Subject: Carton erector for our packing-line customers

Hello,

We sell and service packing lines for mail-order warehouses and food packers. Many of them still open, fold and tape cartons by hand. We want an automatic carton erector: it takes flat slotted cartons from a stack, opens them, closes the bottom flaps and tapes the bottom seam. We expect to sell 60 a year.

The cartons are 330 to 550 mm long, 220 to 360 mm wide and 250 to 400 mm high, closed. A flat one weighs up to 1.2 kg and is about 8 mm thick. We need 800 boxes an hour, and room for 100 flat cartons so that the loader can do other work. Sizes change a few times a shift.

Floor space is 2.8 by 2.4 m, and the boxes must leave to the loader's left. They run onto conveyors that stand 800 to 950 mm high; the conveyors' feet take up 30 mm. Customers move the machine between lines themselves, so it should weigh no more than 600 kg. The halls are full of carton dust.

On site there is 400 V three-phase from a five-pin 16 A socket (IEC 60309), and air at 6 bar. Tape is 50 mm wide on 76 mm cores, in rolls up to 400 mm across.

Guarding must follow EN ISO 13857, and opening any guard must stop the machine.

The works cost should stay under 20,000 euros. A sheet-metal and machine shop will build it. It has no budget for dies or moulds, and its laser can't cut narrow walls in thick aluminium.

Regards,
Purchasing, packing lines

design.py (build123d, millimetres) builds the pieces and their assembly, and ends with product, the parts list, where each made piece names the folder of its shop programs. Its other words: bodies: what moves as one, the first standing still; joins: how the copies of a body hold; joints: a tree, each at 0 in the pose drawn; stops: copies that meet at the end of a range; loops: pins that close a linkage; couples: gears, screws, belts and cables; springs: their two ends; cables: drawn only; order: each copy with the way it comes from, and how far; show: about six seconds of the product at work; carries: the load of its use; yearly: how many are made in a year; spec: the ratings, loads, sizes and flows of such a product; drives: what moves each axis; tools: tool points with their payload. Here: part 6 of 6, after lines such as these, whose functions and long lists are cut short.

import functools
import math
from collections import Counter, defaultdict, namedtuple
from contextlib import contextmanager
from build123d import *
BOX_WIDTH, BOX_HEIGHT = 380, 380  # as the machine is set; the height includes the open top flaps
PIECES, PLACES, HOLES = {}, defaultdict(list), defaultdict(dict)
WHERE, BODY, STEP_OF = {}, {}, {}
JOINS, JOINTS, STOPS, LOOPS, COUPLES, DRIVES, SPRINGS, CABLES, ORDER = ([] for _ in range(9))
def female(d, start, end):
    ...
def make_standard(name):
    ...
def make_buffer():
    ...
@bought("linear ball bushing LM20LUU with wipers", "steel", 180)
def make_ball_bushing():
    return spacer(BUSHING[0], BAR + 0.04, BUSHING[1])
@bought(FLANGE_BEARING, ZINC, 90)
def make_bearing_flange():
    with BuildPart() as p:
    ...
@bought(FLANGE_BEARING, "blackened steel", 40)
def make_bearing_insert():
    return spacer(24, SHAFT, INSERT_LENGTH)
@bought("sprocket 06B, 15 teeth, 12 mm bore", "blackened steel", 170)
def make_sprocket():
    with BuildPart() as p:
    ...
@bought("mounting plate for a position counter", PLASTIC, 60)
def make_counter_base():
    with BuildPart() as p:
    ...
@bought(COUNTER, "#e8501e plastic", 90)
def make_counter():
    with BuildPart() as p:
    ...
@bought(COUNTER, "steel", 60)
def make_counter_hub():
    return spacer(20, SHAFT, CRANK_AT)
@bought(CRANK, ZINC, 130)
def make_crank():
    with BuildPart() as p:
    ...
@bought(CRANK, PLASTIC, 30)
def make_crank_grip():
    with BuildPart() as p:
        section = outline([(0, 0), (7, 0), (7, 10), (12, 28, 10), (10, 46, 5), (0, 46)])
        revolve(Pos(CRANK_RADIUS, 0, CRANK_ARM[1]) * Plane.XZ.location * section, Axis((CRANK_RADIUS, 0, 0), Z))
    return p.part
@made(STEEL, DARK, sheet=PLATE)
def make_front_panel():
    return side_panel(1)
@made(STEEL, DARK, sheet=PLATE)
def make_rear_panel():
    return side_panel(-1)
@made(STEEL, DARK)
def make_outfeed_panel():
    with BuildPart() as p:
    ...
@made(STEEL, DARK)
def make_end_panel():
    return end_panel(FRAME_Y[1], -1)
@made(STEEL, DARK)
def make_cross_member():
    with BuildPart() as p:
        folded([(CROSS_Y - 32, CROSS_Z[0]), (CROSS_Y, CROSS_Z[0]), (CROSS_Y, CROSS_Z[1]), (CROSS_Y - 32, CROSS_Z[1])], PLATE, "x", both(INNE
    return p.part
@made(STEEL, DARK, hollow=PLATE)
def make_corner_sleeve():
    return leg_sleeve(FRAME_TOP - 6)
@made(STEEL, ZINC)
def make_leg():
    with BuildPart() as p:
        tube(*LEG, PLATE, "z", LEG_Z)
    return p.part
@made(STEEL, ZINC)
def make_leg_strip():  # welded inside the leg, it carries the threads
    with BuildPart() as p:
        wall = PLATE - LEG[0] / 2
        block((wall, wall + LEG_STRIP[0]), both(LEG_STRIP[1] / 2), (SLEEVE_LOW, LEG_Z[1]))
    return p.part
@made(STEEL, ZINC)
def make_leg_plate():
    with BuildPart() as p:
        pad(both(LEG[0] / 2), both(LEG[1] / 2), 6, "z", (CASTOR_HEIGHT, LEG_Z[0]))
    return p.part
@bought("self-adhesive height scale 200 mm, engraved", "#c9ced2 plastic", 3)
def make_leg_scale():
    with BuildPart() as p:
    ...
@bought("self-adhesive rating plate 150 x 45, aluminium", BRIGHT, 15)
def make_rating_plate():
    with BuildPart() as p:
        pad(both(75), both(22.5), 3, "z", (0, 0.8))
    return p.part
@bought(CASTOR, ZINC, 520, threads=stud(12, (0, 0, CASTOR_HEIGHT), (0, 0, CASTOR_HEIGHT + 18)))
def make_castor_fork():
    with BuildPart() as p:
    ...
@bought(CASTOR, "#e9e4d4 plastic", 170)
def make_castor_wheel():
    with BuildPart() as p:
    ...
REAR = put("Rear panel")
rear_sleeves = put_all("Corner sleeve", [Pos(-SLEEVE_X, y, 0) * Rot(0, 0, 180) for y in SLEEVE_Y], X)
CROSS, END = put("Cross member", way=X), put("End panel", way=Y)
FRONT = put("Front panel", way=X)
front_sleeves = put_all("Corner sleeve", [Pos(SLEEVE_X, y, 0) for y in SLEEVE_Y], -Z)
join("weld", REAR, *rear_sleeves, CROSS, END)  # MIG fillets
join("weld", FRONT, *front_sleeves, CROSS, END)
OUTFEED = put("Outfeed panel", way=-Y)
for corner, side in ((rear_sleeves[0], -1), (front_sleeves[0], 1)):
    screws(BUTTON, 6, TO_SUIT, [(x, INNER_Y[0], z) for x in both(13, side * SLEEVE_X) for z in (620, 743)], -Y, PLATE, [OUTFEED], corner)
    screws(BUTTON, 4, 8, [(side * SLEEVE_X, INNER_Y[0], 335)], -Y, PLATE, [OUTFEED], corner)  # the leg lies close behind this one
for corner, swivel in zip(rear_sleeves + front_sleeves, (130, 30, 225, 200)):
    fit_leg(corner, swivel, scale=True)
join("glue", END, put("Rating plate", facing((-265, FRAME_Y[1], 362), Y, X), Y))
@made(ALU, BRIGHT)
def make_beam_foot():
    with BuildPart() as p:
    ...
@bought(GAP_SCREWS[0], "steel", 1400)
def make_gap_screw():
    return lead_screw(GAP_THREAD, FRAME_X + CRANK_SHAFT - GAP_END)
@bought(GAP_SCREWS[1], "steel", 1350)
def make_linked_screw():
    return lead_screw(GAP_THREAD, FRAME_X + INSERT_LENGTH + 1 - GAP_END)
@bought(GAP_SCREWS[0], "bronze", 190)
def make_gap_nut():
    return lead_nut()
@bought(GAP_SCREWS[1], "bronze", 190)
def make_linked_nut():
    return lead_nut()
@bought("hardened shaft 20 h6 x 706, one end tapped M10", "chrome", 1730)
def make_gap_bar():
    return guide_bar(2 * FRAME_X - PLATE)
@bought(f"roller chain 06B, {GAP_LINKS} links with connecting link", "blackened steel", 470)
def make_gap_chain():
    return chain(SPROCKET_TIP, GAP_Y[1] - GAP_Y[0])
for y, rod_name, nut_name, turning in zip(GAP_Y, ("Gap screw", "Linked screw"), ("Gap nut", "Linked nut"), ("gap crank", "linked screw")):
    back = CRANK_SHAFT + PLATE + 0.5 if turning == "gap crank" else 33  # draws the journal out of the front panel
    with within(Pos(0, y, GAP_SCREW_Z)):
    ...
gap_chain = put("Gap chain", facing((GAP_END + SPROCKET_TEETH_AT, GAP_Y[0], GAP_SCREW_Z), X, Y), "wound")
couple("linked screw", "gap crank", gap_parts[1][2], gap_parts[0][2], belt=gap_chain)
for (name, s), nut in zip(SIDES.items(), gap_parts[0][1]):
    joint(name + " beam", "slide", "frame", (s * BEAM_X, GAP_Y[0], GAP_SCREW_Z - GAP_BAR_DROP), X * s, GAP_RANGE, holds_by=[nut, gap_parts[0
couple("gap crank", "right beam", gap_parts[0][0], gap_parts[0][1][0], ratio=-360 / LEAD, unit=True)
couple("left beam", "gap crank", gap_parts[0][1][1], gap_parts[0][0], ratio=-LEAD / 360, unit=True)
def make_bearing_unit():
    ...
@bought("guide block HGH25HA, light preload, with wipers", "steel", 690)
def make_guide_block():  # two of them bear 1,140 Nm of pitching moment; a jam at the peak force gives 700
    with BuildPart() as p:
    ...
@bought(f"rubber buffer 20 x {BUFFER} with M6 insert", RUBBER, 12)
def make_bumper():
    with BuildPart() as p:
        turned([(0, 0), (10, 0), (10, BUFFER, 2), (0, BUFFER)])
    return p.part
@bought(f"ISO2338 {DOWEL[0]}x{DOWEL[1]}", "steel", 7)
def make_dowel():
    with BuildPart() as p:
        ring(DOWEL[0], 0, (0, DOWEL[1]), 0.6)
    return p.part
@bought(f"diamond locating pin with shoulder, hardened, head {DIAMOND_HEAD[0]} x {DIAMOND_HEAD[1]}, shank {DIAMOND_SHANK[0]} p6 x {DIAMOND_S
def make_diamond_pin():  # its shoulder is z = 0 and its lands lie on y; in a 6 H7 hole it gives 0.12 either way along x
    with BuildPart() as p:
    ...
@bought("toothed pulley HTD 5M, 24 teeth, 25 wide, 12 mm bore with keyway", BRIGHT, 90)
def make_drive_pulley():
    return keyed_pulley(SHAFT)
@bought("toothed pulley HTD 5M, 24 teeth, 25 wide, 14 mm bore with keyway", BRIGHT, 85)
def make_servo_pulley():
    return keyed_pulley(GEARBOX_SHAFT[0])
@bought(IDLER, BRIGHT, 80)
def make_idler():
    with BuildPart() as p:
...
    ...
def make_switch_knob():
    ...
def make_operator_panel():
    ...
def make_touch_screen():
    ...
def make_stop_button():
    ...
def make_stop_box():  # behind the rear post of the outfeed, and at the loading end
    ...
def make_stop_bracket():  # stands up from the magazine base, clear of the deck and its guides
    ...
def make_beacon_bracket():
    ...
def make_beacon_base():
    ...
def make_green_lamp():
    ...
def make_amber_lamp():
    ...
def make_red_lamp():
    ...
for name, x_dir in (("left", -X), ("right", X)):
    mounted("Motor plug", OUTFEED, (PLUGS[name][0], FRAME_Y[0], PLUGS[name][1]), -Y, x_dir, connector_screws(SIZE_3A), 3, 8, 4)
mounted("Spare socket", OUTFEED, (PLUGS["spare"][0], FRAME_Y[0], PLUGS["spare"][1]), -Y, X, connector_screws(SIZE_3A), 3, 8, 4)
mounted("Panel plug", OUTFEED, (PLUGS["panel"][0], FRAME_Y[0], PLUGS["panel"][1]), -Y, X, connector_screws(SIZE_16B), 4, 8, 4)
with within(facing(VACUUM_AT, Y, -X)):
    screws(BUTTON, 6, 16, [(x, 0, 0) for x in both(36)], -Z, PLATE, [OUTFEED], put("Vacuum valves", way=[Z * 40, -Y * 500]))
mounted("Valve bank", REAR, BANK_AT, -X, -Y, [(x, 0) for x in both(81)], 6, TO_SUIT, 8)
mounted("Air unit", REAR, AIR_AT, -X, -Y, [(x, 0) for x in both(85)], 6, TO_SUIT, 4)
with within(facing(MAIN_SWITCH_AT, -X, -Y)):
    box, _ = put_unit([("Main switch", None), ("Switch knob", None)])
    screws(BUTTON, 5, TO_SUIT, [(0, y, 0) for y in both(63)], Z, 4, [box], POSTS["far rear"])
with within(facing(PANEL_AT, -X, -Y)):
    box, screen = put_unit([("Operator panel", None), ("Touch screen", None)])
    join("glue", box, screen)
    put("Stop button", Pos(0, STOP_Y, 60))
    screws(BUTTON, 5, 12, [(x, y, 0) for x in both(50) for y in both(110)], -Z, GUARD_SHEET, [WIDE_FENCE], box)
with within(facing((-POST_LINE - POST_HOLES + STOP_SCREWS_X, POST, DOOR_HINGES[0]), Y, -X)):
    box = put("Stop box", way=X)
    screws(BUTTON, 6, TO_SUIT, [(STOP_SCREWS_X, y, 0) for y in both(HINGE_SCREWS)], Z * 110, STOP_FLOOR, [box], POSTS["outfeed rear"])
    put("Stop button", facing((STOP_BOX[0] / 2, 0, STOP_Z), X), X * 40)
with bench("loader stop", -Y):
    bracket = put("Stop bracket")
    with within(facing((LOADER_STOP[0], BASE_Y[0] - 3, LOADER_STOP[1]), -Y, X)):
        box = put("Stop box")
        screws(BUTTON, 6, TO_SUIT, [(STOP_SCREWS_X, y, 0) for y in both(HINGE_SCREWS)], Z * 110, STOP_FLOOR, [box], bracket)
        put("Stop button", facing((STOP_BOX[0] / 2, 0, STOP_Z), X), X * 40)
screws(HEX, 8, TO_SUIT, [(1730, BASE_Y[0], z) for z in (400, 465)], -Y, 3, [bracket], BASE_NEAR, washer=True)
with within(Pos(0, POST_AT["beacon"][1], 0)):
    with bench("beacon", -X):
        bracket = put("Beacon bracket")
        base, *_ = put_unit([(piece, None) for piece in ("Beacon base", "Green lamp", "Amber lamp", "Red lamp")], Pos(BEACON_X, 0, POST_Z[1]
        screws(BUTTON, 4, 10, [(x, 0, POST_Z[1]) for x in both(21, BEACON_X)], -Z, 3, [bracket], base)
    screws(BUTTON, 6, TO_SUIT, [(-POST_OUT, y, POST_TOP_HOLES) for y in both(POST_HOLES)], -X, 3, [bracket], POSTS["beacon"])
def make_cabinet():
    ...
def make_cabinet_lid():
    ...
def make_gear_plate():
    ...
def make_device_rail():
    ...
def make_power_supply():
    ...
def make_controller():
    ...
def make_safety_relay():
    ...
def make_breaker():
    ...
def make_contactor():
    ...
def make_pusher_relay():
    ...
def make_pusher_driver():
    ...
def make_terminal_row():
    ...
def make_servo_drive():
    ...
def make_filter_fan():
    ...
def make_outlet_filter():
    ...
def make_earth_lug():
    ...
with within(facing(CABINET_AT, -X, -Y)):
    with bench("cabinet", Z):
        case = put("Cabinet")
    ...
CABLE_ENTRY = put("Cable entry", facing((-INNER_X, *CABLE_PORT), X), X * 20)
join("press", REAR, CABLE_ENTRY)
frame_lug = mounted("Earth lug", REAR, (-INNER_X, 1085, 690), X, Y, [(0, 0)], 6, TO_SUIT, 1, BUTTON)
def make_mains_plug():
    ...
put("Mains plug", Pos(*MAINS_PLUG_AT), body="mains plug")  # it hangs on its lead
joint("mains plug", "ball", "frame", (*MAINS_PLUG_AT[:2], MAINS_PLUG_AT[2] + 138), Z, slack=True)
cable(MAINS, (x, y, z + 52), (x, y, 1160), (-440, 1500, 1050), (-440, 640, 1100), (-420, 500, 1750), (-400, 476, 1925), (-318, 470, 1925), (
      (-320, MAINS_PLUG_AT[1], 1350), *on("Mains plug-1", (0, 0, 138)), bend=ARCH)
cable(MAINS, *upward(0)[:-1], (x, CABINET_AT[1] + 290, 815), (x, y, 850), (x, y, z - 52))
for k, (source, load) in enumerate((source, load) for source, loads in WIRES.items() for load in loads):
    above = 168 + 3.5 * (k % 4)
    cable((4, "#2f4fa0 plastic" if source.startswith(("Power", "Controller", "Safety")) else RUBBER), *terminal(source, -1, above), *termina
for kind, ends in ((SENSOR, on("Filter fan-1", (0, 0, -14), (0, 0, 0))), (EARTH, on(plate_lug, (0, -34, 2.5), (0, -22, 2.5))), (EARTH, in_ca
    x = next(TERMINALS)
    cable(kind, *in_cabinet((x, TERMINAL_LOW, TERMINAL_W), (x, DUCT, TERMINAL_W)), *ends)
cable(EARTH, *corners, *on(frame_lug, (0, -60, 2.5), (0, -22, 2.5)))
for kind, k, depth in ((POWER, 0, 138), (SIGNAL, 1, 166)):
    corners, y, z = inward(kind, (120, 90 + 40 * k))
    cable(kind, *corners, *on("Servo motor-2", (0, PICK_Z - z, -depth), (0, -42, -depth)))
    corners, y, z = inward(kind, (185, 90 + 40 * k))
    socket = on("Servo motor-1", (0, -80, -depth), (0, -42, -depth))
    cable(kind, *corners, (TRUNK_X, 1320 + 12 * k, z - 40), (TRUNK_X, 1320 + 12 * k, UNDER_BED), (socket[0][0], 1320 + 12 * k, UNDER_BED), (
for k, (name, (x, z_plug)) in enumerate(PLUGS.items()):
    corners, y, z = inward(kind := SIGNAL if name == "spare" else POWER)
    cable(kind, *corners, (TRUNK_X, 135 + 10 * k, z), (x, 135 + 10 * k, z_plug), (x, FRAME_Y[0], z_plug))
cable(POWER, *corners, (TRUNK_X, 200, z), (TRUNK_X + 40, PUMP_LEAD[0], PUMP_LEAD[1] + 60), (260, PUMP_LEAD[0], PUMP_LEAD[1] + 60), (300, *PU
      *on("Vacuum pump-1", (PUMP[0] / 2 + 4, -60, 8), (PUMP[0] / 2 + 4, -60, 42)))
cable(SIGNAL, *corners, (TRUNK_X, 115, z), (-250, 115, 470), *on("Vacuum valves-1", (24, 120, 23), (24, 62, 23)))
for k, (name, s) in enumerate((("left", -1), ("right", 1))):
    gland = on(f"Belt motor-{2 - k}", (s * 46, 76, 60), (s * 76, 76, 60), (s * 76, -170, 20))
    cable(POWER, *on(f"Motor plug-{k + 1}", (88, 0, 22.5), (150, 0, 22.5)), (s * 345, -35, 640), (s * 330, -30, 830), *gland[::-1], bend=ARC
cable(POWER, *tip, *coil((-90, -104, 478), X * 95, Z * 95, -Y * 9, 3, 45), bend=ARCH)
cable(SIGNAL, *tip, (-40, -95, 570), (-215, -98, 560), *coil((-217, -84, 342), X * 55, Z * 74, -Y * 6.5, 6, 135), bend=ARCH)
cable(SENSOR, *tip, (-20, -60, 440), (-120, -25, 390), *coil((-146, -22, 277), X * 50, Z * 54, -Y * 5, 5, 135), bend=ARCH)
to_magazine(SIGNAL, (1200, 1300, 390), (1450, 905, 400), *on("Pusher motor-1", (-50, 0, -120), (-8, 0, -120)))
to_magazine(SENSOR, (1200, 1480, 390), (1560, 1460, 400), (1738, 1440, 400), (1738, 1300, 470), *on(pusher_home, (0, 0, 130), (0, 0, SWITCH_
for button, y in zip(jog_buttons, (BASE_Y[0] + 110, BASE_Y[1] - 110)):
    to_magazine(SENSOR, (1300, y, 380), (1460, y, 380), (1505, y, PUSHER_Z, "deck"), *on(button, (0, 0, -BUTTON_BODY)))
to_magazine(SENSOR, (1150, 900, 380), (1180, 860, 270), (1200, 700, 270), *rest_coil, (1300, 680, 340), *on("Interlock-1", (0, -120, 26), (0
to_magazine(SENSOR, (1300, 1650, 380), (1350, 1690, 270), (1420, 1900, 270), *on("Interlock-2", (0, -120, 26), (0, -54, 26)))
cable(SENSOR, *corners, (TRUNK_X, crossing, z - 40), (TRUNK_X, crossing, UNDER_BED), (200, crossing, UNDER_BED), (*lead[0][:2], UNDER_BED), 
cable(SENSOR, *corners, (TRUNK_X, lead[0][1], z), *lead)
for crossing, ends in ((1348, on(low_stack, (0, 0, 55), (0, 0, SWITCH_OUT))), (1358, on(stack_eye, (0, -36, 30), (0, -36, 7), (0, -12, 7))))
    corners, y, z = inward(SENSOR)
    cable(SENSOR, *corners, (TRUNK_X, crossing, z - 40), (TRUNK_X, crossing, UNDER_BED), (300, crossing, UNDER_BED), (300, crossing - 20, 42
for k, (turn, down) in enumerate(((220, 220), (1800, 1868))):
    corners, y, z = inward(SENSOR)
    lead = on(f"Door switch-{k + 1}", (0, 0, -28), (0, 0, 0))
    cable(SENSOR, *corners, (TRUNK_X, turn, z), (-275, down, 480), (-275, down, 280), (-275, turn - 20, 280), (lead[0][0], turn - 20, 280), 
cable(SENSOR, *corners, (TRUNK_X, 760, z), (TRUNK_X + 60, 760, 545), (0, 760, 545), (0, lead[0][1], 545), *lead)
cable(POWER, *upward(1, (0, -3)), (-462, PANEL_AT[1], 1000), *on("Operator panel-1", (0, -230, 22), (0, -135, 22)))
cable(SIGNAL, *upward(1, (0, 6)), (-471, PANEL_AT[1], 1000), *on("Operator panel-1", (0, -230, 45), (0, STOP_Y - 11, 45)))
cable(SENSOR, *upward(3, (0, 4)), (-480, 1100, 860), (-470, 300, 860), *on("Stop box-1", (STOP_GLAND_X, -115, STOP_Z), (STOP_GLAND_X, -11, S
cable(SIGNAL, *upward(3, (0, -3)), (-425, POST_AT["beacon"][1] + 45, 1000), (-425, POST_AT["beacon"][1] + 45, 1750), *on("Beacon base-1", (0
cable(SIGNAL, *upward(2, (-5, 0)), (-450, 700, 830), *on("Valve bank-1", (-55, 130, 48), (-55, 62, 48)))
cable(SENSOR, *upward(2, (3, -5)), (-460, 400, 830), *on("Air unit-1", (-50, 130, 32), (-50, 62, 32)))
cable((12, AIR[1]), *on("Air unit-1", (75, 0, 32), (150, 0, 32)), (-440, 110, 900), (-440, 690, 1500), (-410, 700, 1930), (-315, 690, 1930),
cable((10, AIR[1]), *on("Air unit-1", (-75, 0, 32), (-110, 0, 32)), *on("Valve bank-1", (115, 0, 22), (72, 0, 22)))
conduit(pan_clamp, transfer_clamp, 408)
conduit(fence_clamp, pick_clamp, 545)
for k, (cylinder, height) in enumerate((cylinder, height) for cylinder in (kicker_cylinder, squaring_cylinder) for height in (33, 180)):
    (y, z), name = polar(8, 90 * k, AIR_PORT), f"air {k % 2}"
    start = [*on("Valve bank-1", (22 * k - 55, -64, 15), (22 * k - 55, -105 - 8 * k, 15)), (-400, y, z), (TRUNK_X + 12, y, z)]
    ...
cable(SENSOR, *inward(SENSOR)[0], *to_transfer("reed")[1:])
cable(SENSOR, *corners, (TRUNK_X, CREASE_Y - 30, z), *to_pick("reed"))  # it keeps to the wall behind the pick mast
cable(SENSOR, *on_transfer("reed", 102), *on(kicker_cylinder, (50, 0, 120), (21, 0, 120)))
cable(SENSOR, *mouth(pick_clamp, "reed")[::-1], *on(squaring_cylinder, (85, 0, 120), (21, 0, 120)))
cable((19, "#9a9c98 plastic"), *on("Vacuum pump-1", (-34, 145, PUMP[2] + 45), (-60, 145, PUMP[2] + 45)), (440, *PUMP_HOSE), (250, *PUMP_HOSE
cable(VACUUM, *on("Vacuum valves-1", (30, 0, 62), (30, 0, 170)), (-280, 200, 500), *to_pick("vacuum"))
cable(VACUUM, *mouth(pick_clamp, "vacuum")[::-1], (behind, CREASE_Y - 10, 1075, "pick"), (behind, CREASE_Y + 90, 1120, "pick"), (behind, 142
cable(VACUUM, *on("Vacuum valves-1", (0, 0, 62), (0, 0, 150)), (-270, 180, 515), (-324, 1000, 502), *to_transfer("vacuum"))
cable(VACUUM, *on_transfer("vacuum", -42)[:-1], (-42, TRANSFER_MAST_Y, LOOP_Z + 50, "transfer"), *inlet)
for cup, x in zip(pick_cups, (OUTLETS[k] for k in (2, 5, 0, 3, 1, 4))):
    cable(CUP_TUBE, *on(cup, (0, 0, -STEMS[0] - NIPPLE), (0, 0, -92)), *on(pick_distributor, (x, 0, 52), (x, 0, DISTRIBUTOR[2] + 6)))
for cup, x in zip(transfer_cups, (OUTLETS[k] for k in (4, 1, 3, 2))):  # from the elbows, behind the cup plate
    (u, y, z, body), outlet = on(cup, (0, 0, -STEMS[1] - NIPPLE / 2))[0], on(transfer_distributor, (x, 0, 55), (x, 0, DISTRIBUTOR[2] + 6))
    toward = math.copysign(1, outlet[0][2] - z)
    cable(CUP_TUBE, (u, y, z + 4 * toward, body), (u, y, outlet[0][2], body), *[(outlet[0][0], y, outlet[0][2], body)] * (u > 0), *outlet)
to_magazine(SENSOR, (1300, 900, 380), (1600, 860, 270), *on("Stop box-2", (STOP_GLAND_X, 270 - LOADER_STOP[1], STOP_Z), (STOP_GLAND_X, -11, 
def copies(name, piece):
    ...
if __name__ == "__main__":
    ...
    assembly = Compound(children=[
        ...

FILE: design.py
        *copies("Squaring bar", make_squaring_bar()),  # Squaring bar
        *copies("Cap screw M8x65", make_standard("Cap screw M8x65")),  # Cap screw M8x65
        *copies("Base near side", make_base_near_side()),  # Base near side
        *copies("Base head", make_base_head()),  # Base head
        *copies("Jack channel", make_jack_channel()),  # Jack channel
        *copies("Base far side", make_base_far_side()),  # Base far side
        *copies("Base end", make_base_end()),  # Base end
        *copies("Base sleeve", make_base_sleeve()),  # Base sleeve
        *copies("Button screw M6x8", make_standard("Button screw M6x8")),  # Button screw M6x8
        *copies("Clinch nut M8", make_standard("Clinch nut M8")),  # Clinch nut M8
        *copies("Hatch", make_hatch()),  # Hatch
        *copies("Jack housing", make_jack_housing()),  # Jack housing
        *copies("Jack spindle", make_jack_spindle()),  # Jack spindle
        *copies("Jack worm", make_jack_worm()),  # Jack worm
        *copies("Flanged bushing", make_flanged_bushing()),  # Flanged bushing
        *copies("Cap screw M5x20", make_standard("Cap screw M5x20")),  # Cap screw M5x20
        *copies("Nut M5", make_standard("Nut M5")),  # Nut M5
        *copies("Line shaft", make_line_shaft()),  # Line shaft
        *copies("Linked shaft", make_linked_shaft()),  # Linked shaft
        *copies("Deck chain", make_deck_chain()),  # Deck chain
        *copies("Set screw M5x5", make_standard("Set screw M5x5")),  # Set screw M5x5
        *copies("Front member", make_front_member()),  # Front member
        *copies("Stringer", make_stringer()),  # Stringer
        *copies("Rear member", make_rear_member()),  # Rear member
        *copies("Jack pad", make_jack_pad()),  # Jack pad
        *copies("Lift pin", make_lift_pin()),  # Lift pin
        *copies("Bearing lug", make_bearing_lug()),  # Bearing lug
        *copies("Pusher plate", make_pusher_plate()),  # Pusher plate
        *copies("Bearing unit", make_bearing_unit()),  # Bearing unit
        *copies("Countersunk screw M6x20", make_standard("Countersunk screw M6x20")),  # Countersunk screw M6x20
        *copies("Pusher bar", make_pusher_bar()),  # Pusher bar
        *copies("Buffer", make_buffer()),  # Buffer
        *copies("Pusher neck", make_pusher_neck()),  # Pusher neck
        *copies("Crosshead", make_crosshead()),  # Crosshead
        *copies("Cap screw M8x45", make_standard("Cap screw M8x45")),  # Cap screw M8x45
        *copies("Handle", make_handle()),  # Handle
        *copies("Button screw M6x25", make_standard("Button screw M6x25")),  # Button screw M6x25
        *copies("Cross shaft", make_cross_shaft()),  # Cross shaft
        *copies("Shaft key", make_shaft_key()),  # Shaft key
        *copies("Pusher motor", make_pusher_motor()),  # Pusher motor
        *copies("Pusher motor hub", make_pusher_motor_hub()),  # Pusher motor hub
        *copies("Pusher belt", make_pusher_belt()),  # Pusher belt
        *copies("Button screw M10x25", make_standard("Button screw M10x25")),  # Button screw M10x25
        *copies("Near deck", make_near_deck()),  # Near deck
        *copies("Short strip", make_short_strip()),  # Short strip
        *copies("Countersunk screw M5x12", make_standard("Countersunk screw M5x12")),  # Countersunk screw M5x12
        *copies("Long strip", make_long_strip()),  # Long strip
        *copies("Near end rail", make_near_end_rail()),  # Near end rail
        *copies("Jog button", make_jog_button()),  # Jog button
        *copies("Ring nut", make_ring_nut()),  # Ring nut
        *copies("Far deck", make_far_deck()),  # Far deck
        *copies("Wear strip", make_wear_strip()),  # Wear strip
        *copies("Countersunk screw M5x10", make_standard("Countersunk screw M5x10")),  # Countersunk screw M5x10
        *copies("Far end rail", make_far_end_rail()),  # Far end rail
        *copies("Gate lip", make_gate_lip()),  # Gate lip
        *copies("Stack eye", make_stack_eye()),  # Stack eye
        *copies("Cap screw M3x16", make_standard("Cap screw M3x16")),  # Cap screw M3x16
        *copies("Tail bar", make_tail_bar()),  # Tail bar
        *copies("Shoe", make_shoe()),  # Shoe
        *copies("Tail link", make_tail_link()),  # Tail link
        *copies("Pusher post", make_pusher_post()),  # Pusher post
        *copies("Short post", make_short_post()),  # Short post
        *copies("Pinch knob", make_pinch_knob()),  # Pinch knob
        *copies("Upright", make_upright()),  # Upright
        *copies("Guide rail", make_guide_rail()),  # Guide rail
        *copies("Rail cap", make_rail_cap()),  # Rail cap
        *copies("Gate finger", make_gate_finger()),  # Gate finger
        *copies("Rivet nut M5", make_standard("Rivet nut M5")),  # Rivet nut M5
        *copies("Slide web", make_slide_web()),  # Slide web
        *copies("Slide shelf", make_slide_shelf()),  # Slide shelf
        *copies("Roller pin", make_roller_pin()),  # Roller pin
        *copies("Slide roller", make_slide_roller()),  # Slide roller
        *copies("Button screw M8x30", make_standard("Button screw M8x30")),  # Button screw M8x30
        *copies("Slide jaw", make_slide_jaw()),  # Slide jaw
        *copies("Clamp lever", make_clamp_lever()),  # Clamp lever
        *copies("Slot nut", make_slot_nut()),  # Slot nut
        *copies("Clamp knob", make_clamp_knob()),  # Clamp knob
        *copies("Block foot", make_block_foot()),  # Block foot
        *copies("Block tube", make_block_tube()),  # Block tube
        *copies("Block cap", make_block_cap()),  # Block cap
        *copies("Post", make_post()),  # Post
        *copies("Cap screw M8x12", make_standard("Cap screw M8x12")),  # Cap screw M8x12
        *copies("Post cap", make_post_cap()),  # Post cap
        *copies("Column", make_column()),  # Column
        *copies("Slider", make_slider()),  # Slider
        *copies("Top screw", make_top_screw()),  # Top screw
        *copies("Top nut", make_top_nut()),  # Top nut
        *copies("Column bar", make_column_bar()),  # Column bar
        *copies("Column foot", make_column_foot()),  # Column foot
        *copies("Column head", make_column_head()),  # Column head
        *copies("Countersunk screw M10x35", make_standard("Countersunk screw M10x35")),  # Countersunk screw M10x35
        *copies("Button screw M8x16", make_standard("Button screw M8x16")),  # Button screw M8x16
        *copies("Top plate", make_top_plate()),  # Top plate
        *copies("Clinch stud M6x15", make_standard("Clinch stud M6x15")),  # Clinch stud M6x15
        *copies("Top arm", make_top_arm()),  # Top arm
        *copies("Arm plate", make_arm_plate()),  # Arm plate
        *copies("Bridge seat", make_bridge_seat()),  # Bridge seat
        *copies("Seat tab", make_seat_tab()),  # Seat tab
        *copies("Bridge", make_bridge()),  # Bridge
        *copies("Bridge chain", make_bridge_chain()),  # Bridge chain
        *copies("Cap screw M6x10", make_standard("Cap screw M6x10")),  # Cap screw M6x10
        *copies("Crank shaft", make_crank_shaft()),  # Crank shaft
        *copies("Bridge cap", make_bridge_cap()),  # Bridge cap
        *copies("Cap screw M5x10", make_standard("Cap screw M5x10")),  # Cap screw M5x10
        *copies("Overhead bar", make_overhead_bar()),  # Overhead bar
        *copies("Overhead tab", make_overhead_tab()),  # Overhead tab
        *copies("Rod clamp", make_rod_clamp()),  # Rod clamp
        *copies("Bright rod", make_bright_rod()),  # Bright rod
        *copies("Dark rod", make_dark_rod()),  # Dark rod
        *copies("Narrow fence", make_narrow_fence()),  # Narrow fence
        *copies("Plain fence", make_plain_fence()),  # Plain fence
        *copies("Wide fence", make_wide_fence()),  # Wide fence
        *copies("Cap screw M4x10", make_standard("Cap screw M4x10")),  # Cap screw M4x10
        *copies("Side door", make_side_door()),  # Side door

        *copies("Hinge leaf", make_hinge_leaf()),  # Hinge leaf
        *copies("Hinge wing", make_hinge_wing()),  # Hinge wing
        *copies("Door magnet", make_door_magnet()),  # Door magnet
        *copies("Button screw M4x20", make_standard("Button screw M4x20")),  # Button screw M4x20
        *copies("Door switch", make_door_switch()),  # Door switch
        *copies("Rivet nut M4", make_standard("Rivet nut M4")),  # Rivet nut M4
        *copies("Button screw M4x25", make_standard("Button screw M4x25")),  # Button screw M4x25
        *copies("Door stop", make_door_stop()),  # Door stop
        *copies("Button screw M6x30", make_standard("Button screw M6x30")),  # Button screw M6x30
        *copies("End door", make_end_door()),  # End door
        *copies("Clinch stud M4x8", make_standard("Clinch stud M4x8")),  # Clinch stud M4x8
        *copies("Door pane", make_door_pane()),  # Door pane
        *copies("Hinge bracket", make_hinge_bracket()),  # Hinge bracket
        *copies("Near guard", make_near_guard()),  # Near guard
        *copies("Blanking plate", make_blanking_plate()),  # Blanking plate
        *copies("Button screw M5x8", make_standard("Button screw M5x8")),  # Button screw M5x8
        *copies("Hinge strip", make_hinge_strip()),  # Hinge strip
        *copies("Far guard", make_far_guard()),  # Far guard
        *copies("Rest bar", make_rest_bar()),  # Rest bar
        *copies("Rest arm", make_rest_arm()),  # Rest arm
        *copies("Rest post", make_rest_post()),  # Rest post
        *copies("Rest stop", make_rest_stop()),  # Rest stop
        *copies("Tube cap", make_tube_cap()),  # Tube cap
        *copies("Interlock", make_interlock()),  # Interlock
        *copies("Cap screw M5x65", make_standard("Cap screw M5x65")),  # Cap screw M5x65
        *copies("Catch plate", make_catch_plate()),  # Catch plate
        *copies("Catch arm", make_catch_arm()),  # Catch arm
        *copies("Catch post", make_catch_post()),  # Catch post
        *copies("Grommet", make_grommet()),  # Grommet
        *copies("Hose grommet", make_hose_grommet()),  # Hose grommet
        *copies("Port grommet", make_port_grommet()),  # Port grommet
        *copies("Pump shelf", make_pump_shelf()),  # Pump shelf
        *copies("Vacuum pump", make_vacuum_pump()),  # Vacuum pump
        *copies("Hexagon bolt M8x20", make_standard("Hexagon bolt M8x20")),  # Hexagon bolt M8x20
        *copies("Motor plug", make_motor_plug()),  # Motor plug
        *copies("Cap screw M3x8", make_standard("Cap screw M3x8")),  # Cap screw M3x8
        *copies("Spare socket", make_spare_socket()),  # Spare socket
        *copies("Panel plug", make_panel_plug()),  # Panel plug
        *copies("Vacuum valves", make_vacuum_valves()),  # Vacuum valves
        *copies("Valve bank", make_valve_bank()),  # Valve bank
        *copies("Cap screw M6x16", make_standard("Cap screw M6x16")),  # Cap screw M6x16
        *copies("Air unit", make_air_unit()),  # Air unit
        *copies("Main switch", make_main_switch()),  # Main switch
        *copies("Switch knob", make_switch_knob()),  # Switch knob
        *copies("Operator panel", make_operator_panel()),  # Operator panel
        *copies("Touch screen", make_touch_screen()),  # Touch screen
        *copies("Stop button", make_stop_button()),  # Stop button
        *copies("Stop box", make_stop_box()),  # Stop box
        *copies("Stop bracket", make_stop_bracket()),  # Stop bracket
        *copies("Beacon bracket", make_beacon_bracket()),  # Beacon bracket
        *copies("Beacon base", make_beacon_base()),  # Beacon base
        *copies("Green lamp", make_green_lamp()),  # Green lamp
        *copies("Amber lamp", make_amber_lamp()),  # Amber lamp
        *copies("Red lamp", make_red_lamp()),  # Red lamp
        *copies("Cabinet", make_cabinet()),  # Cabinet
        *copies("Filter fan", make_filter_fan()),  # Filter fan
        *copies("Outlet filter", make_outlet_filter()),  # Outlet filter
        *copies("Gear plate", make_gear_plate()),  # Gear plate
        *copies("Device rail", make_device_rail()),  # Device rail
        *copies("Button screw M4x6", make_standard("Button screw M4x6")),  # Button screw M4x6
        *copies("Breaker", make_breaker()),  # Breaker
        *copies("Power supply", make_power_supply()),  # Power supply
        *copies("Controller", make_controller()),  # Controller
        *copies("Safety relay", make_safety_relay()),  # Safety relay
        *copies("Contactor", make_contactor()),  # Contactor
        *copies("Pusher relay", make_pusher_relay()),  # Pusher relay
        *copies("Pusher driver", make_pusher_driver()),  # Pusher driver
        *copies("Terminal row", make_terminal_row()),  # Terminal row
        *copies("Servo drive", make_servo_drive()),  # Servo drive
        *copies("Earth lug", make_earth_lug()),  # Earth lug
        *copies("Hexagon bolt M8x25", make_standard("Hexagon bolt M8x25")),  # Hexagon bolt M8x25
        *copies("Cabinet lid", make_cabinet_lid()),  # Cabinet lid
        *copies("Cable entry", make_cable_entry()),  # Cable entry
        *copies("Mains plug", make_mains_plug()),  # Mains plug
    ])

for name, holes in HOLES.items():
    tapped = [h for h in holes.values() if h.kind == "tapped"]
    if tapped and "bought" in PIECES[name]:
        threads = [female(h.size, h.at, Vector(h.at) + Vector(h.along) * h.depth) for h in tapped]
        PIECES[name]["threads"] = PIECES[name].get("threads", []) + threads

product = {
    "name": "Automatic carton erector",
    "yearly": 60,
    "pieces": {name: entry for name, entry in PIECES.items() if PLACES.get(name)},
    "bodies": {body: [copy for copy in BODY if BODY[copy] == body] for body in dict.fromkeys(["frame", *BODY.values()])},
    "joins": JOINS,
    "joints": JOINTS,
    "stops": STOPS,
    "loops": LOOPS,
    "couples": COUPLES,
    "springs": SPRINGS,
    "drives": DRIVES,
    "tools": [{"on": pick_cups[2], "at": [-BOX_WIDTH / 2, HOLDER_Y[1], PICK_CUPS[0]], "payload_kg": 1.4},
              {"on": transfer_cups[0], "at": [0, TRANSFER_MAST_Y + MAST / 2 - CUP_REACH, sum(TRANSFER_CUPS) / 2], "payload_kg": 1.4}],
    # 400 V, three phases and neutral, 10 A: plug, main switch, breakers, then
    #   - a servo drive (2 A, 6 A peak, safe torque off) for pick and for transfer, each with a 1.5 mm2 power cable and an encoder cable
    #   - a contactor with overload relay for each belt motor (0.6 A, by the plugs in the outfeed panel) and for the pump (2 A)
    #   - the 24 V supply.
    # The earth core goes to the terminal row, and from there to gear plate, lid, frame, motors and pump; the magazine and the doors carry 24 V only.
    # 24 V, 10 A: controller, screen, safety relay, and from the controller's outputs the contactor coils, the valve bank (kicker,
    #   squaring arm), the vacuum valves, the beacon and the fan, each on a cable of its own. The pusher's motor controller (6 A) is fed through two relays in series.
    #   The sensors, the outputs and the screen are each fed through a 2 A fuse terminal.
    # Inputs: three home switches, the low-stack switch, the stack eye (the pusher runs only while it sees no blank at the gate), two jog buttons,
    #   the tape eye, the cylinders' reed switches, the vacuum and pressure switches, and the outfeed signal.
    # Three stop buttons (operator panel, outfeed, loading end), two door switches and two interlocks open both channels of the safety relay, which drops the main
    #   contactor, both pusher relays, the servo drives' torque and the dump valve, until the reset button is pressed. All axes are level or self-locking, so none has a brake.
    "cables": CABLES,
    "order": ORDER,
    "show": [
        {"move": {"far guard": -FAR_AJAR, "top plate": 110, "deck": 9, "transfer": 47, "pusher": -50}, "seconds": 1},
        {"move": {"pick": 553, "pusher": -90}, "seconds": 0.8},
        {"move": {"pick": 130, "squaring arm": 90}, "seconds": 0.8},
        {"move": {"pick": 0}, "seconds": 0.3},
        {"move": {"transfer": 31}, "seconds": 0.2},
        {"move": {"kicker": 90, "squaring arm": 0}, "seconds": 0.5},
        {"move": {"transfer": -235, "right belt": 160, "left belt": 160}, "seconds": 0.4, "steady": True},
        {"move": {"kicker": 0, "right belt": 280, "left belt": 280}, "seconds": 0.3, "steady": True},  # the ploughs have the long flaps half in: they hold the rear flap, and leave the kicker room
        {"move": {"transfer": -520, "right belt": 620, "left belt": 620}, "seconds": 0.85, "steady": True},
        {"move": {"transfer": -300, "right belt": 780, "left belt": 780, "wiping arm": ARM_SWING, "knife arm": KNIFE_SWING, "blade guard": HOOD_DOWN}, "seconds": 0.4, "steady": True},
        {"move": {"transfer": 0, "right belt": 1420, "left belt": 1420}, "seconds": 1.6, "steady": True},
        {"move": {"knife arm": 0, "right belt": 1460, "left belt": 1460}, "seconds": 0.1, "steady": True},
        {"move": {"blade guard": 0, "wiping arm": 0, "right belt": 1580, "left belt": 1580}, "seconds": 0.3, "steady": True},
    ],
    "carries": [{"on": ["Long strip-1", "Long strip-2", "Short strip-1", "Short strip-2"], "newtons": 1300}],  # a full stack of the largest blanks
    "spec": {"grams": 600000, "volts": 400},
}
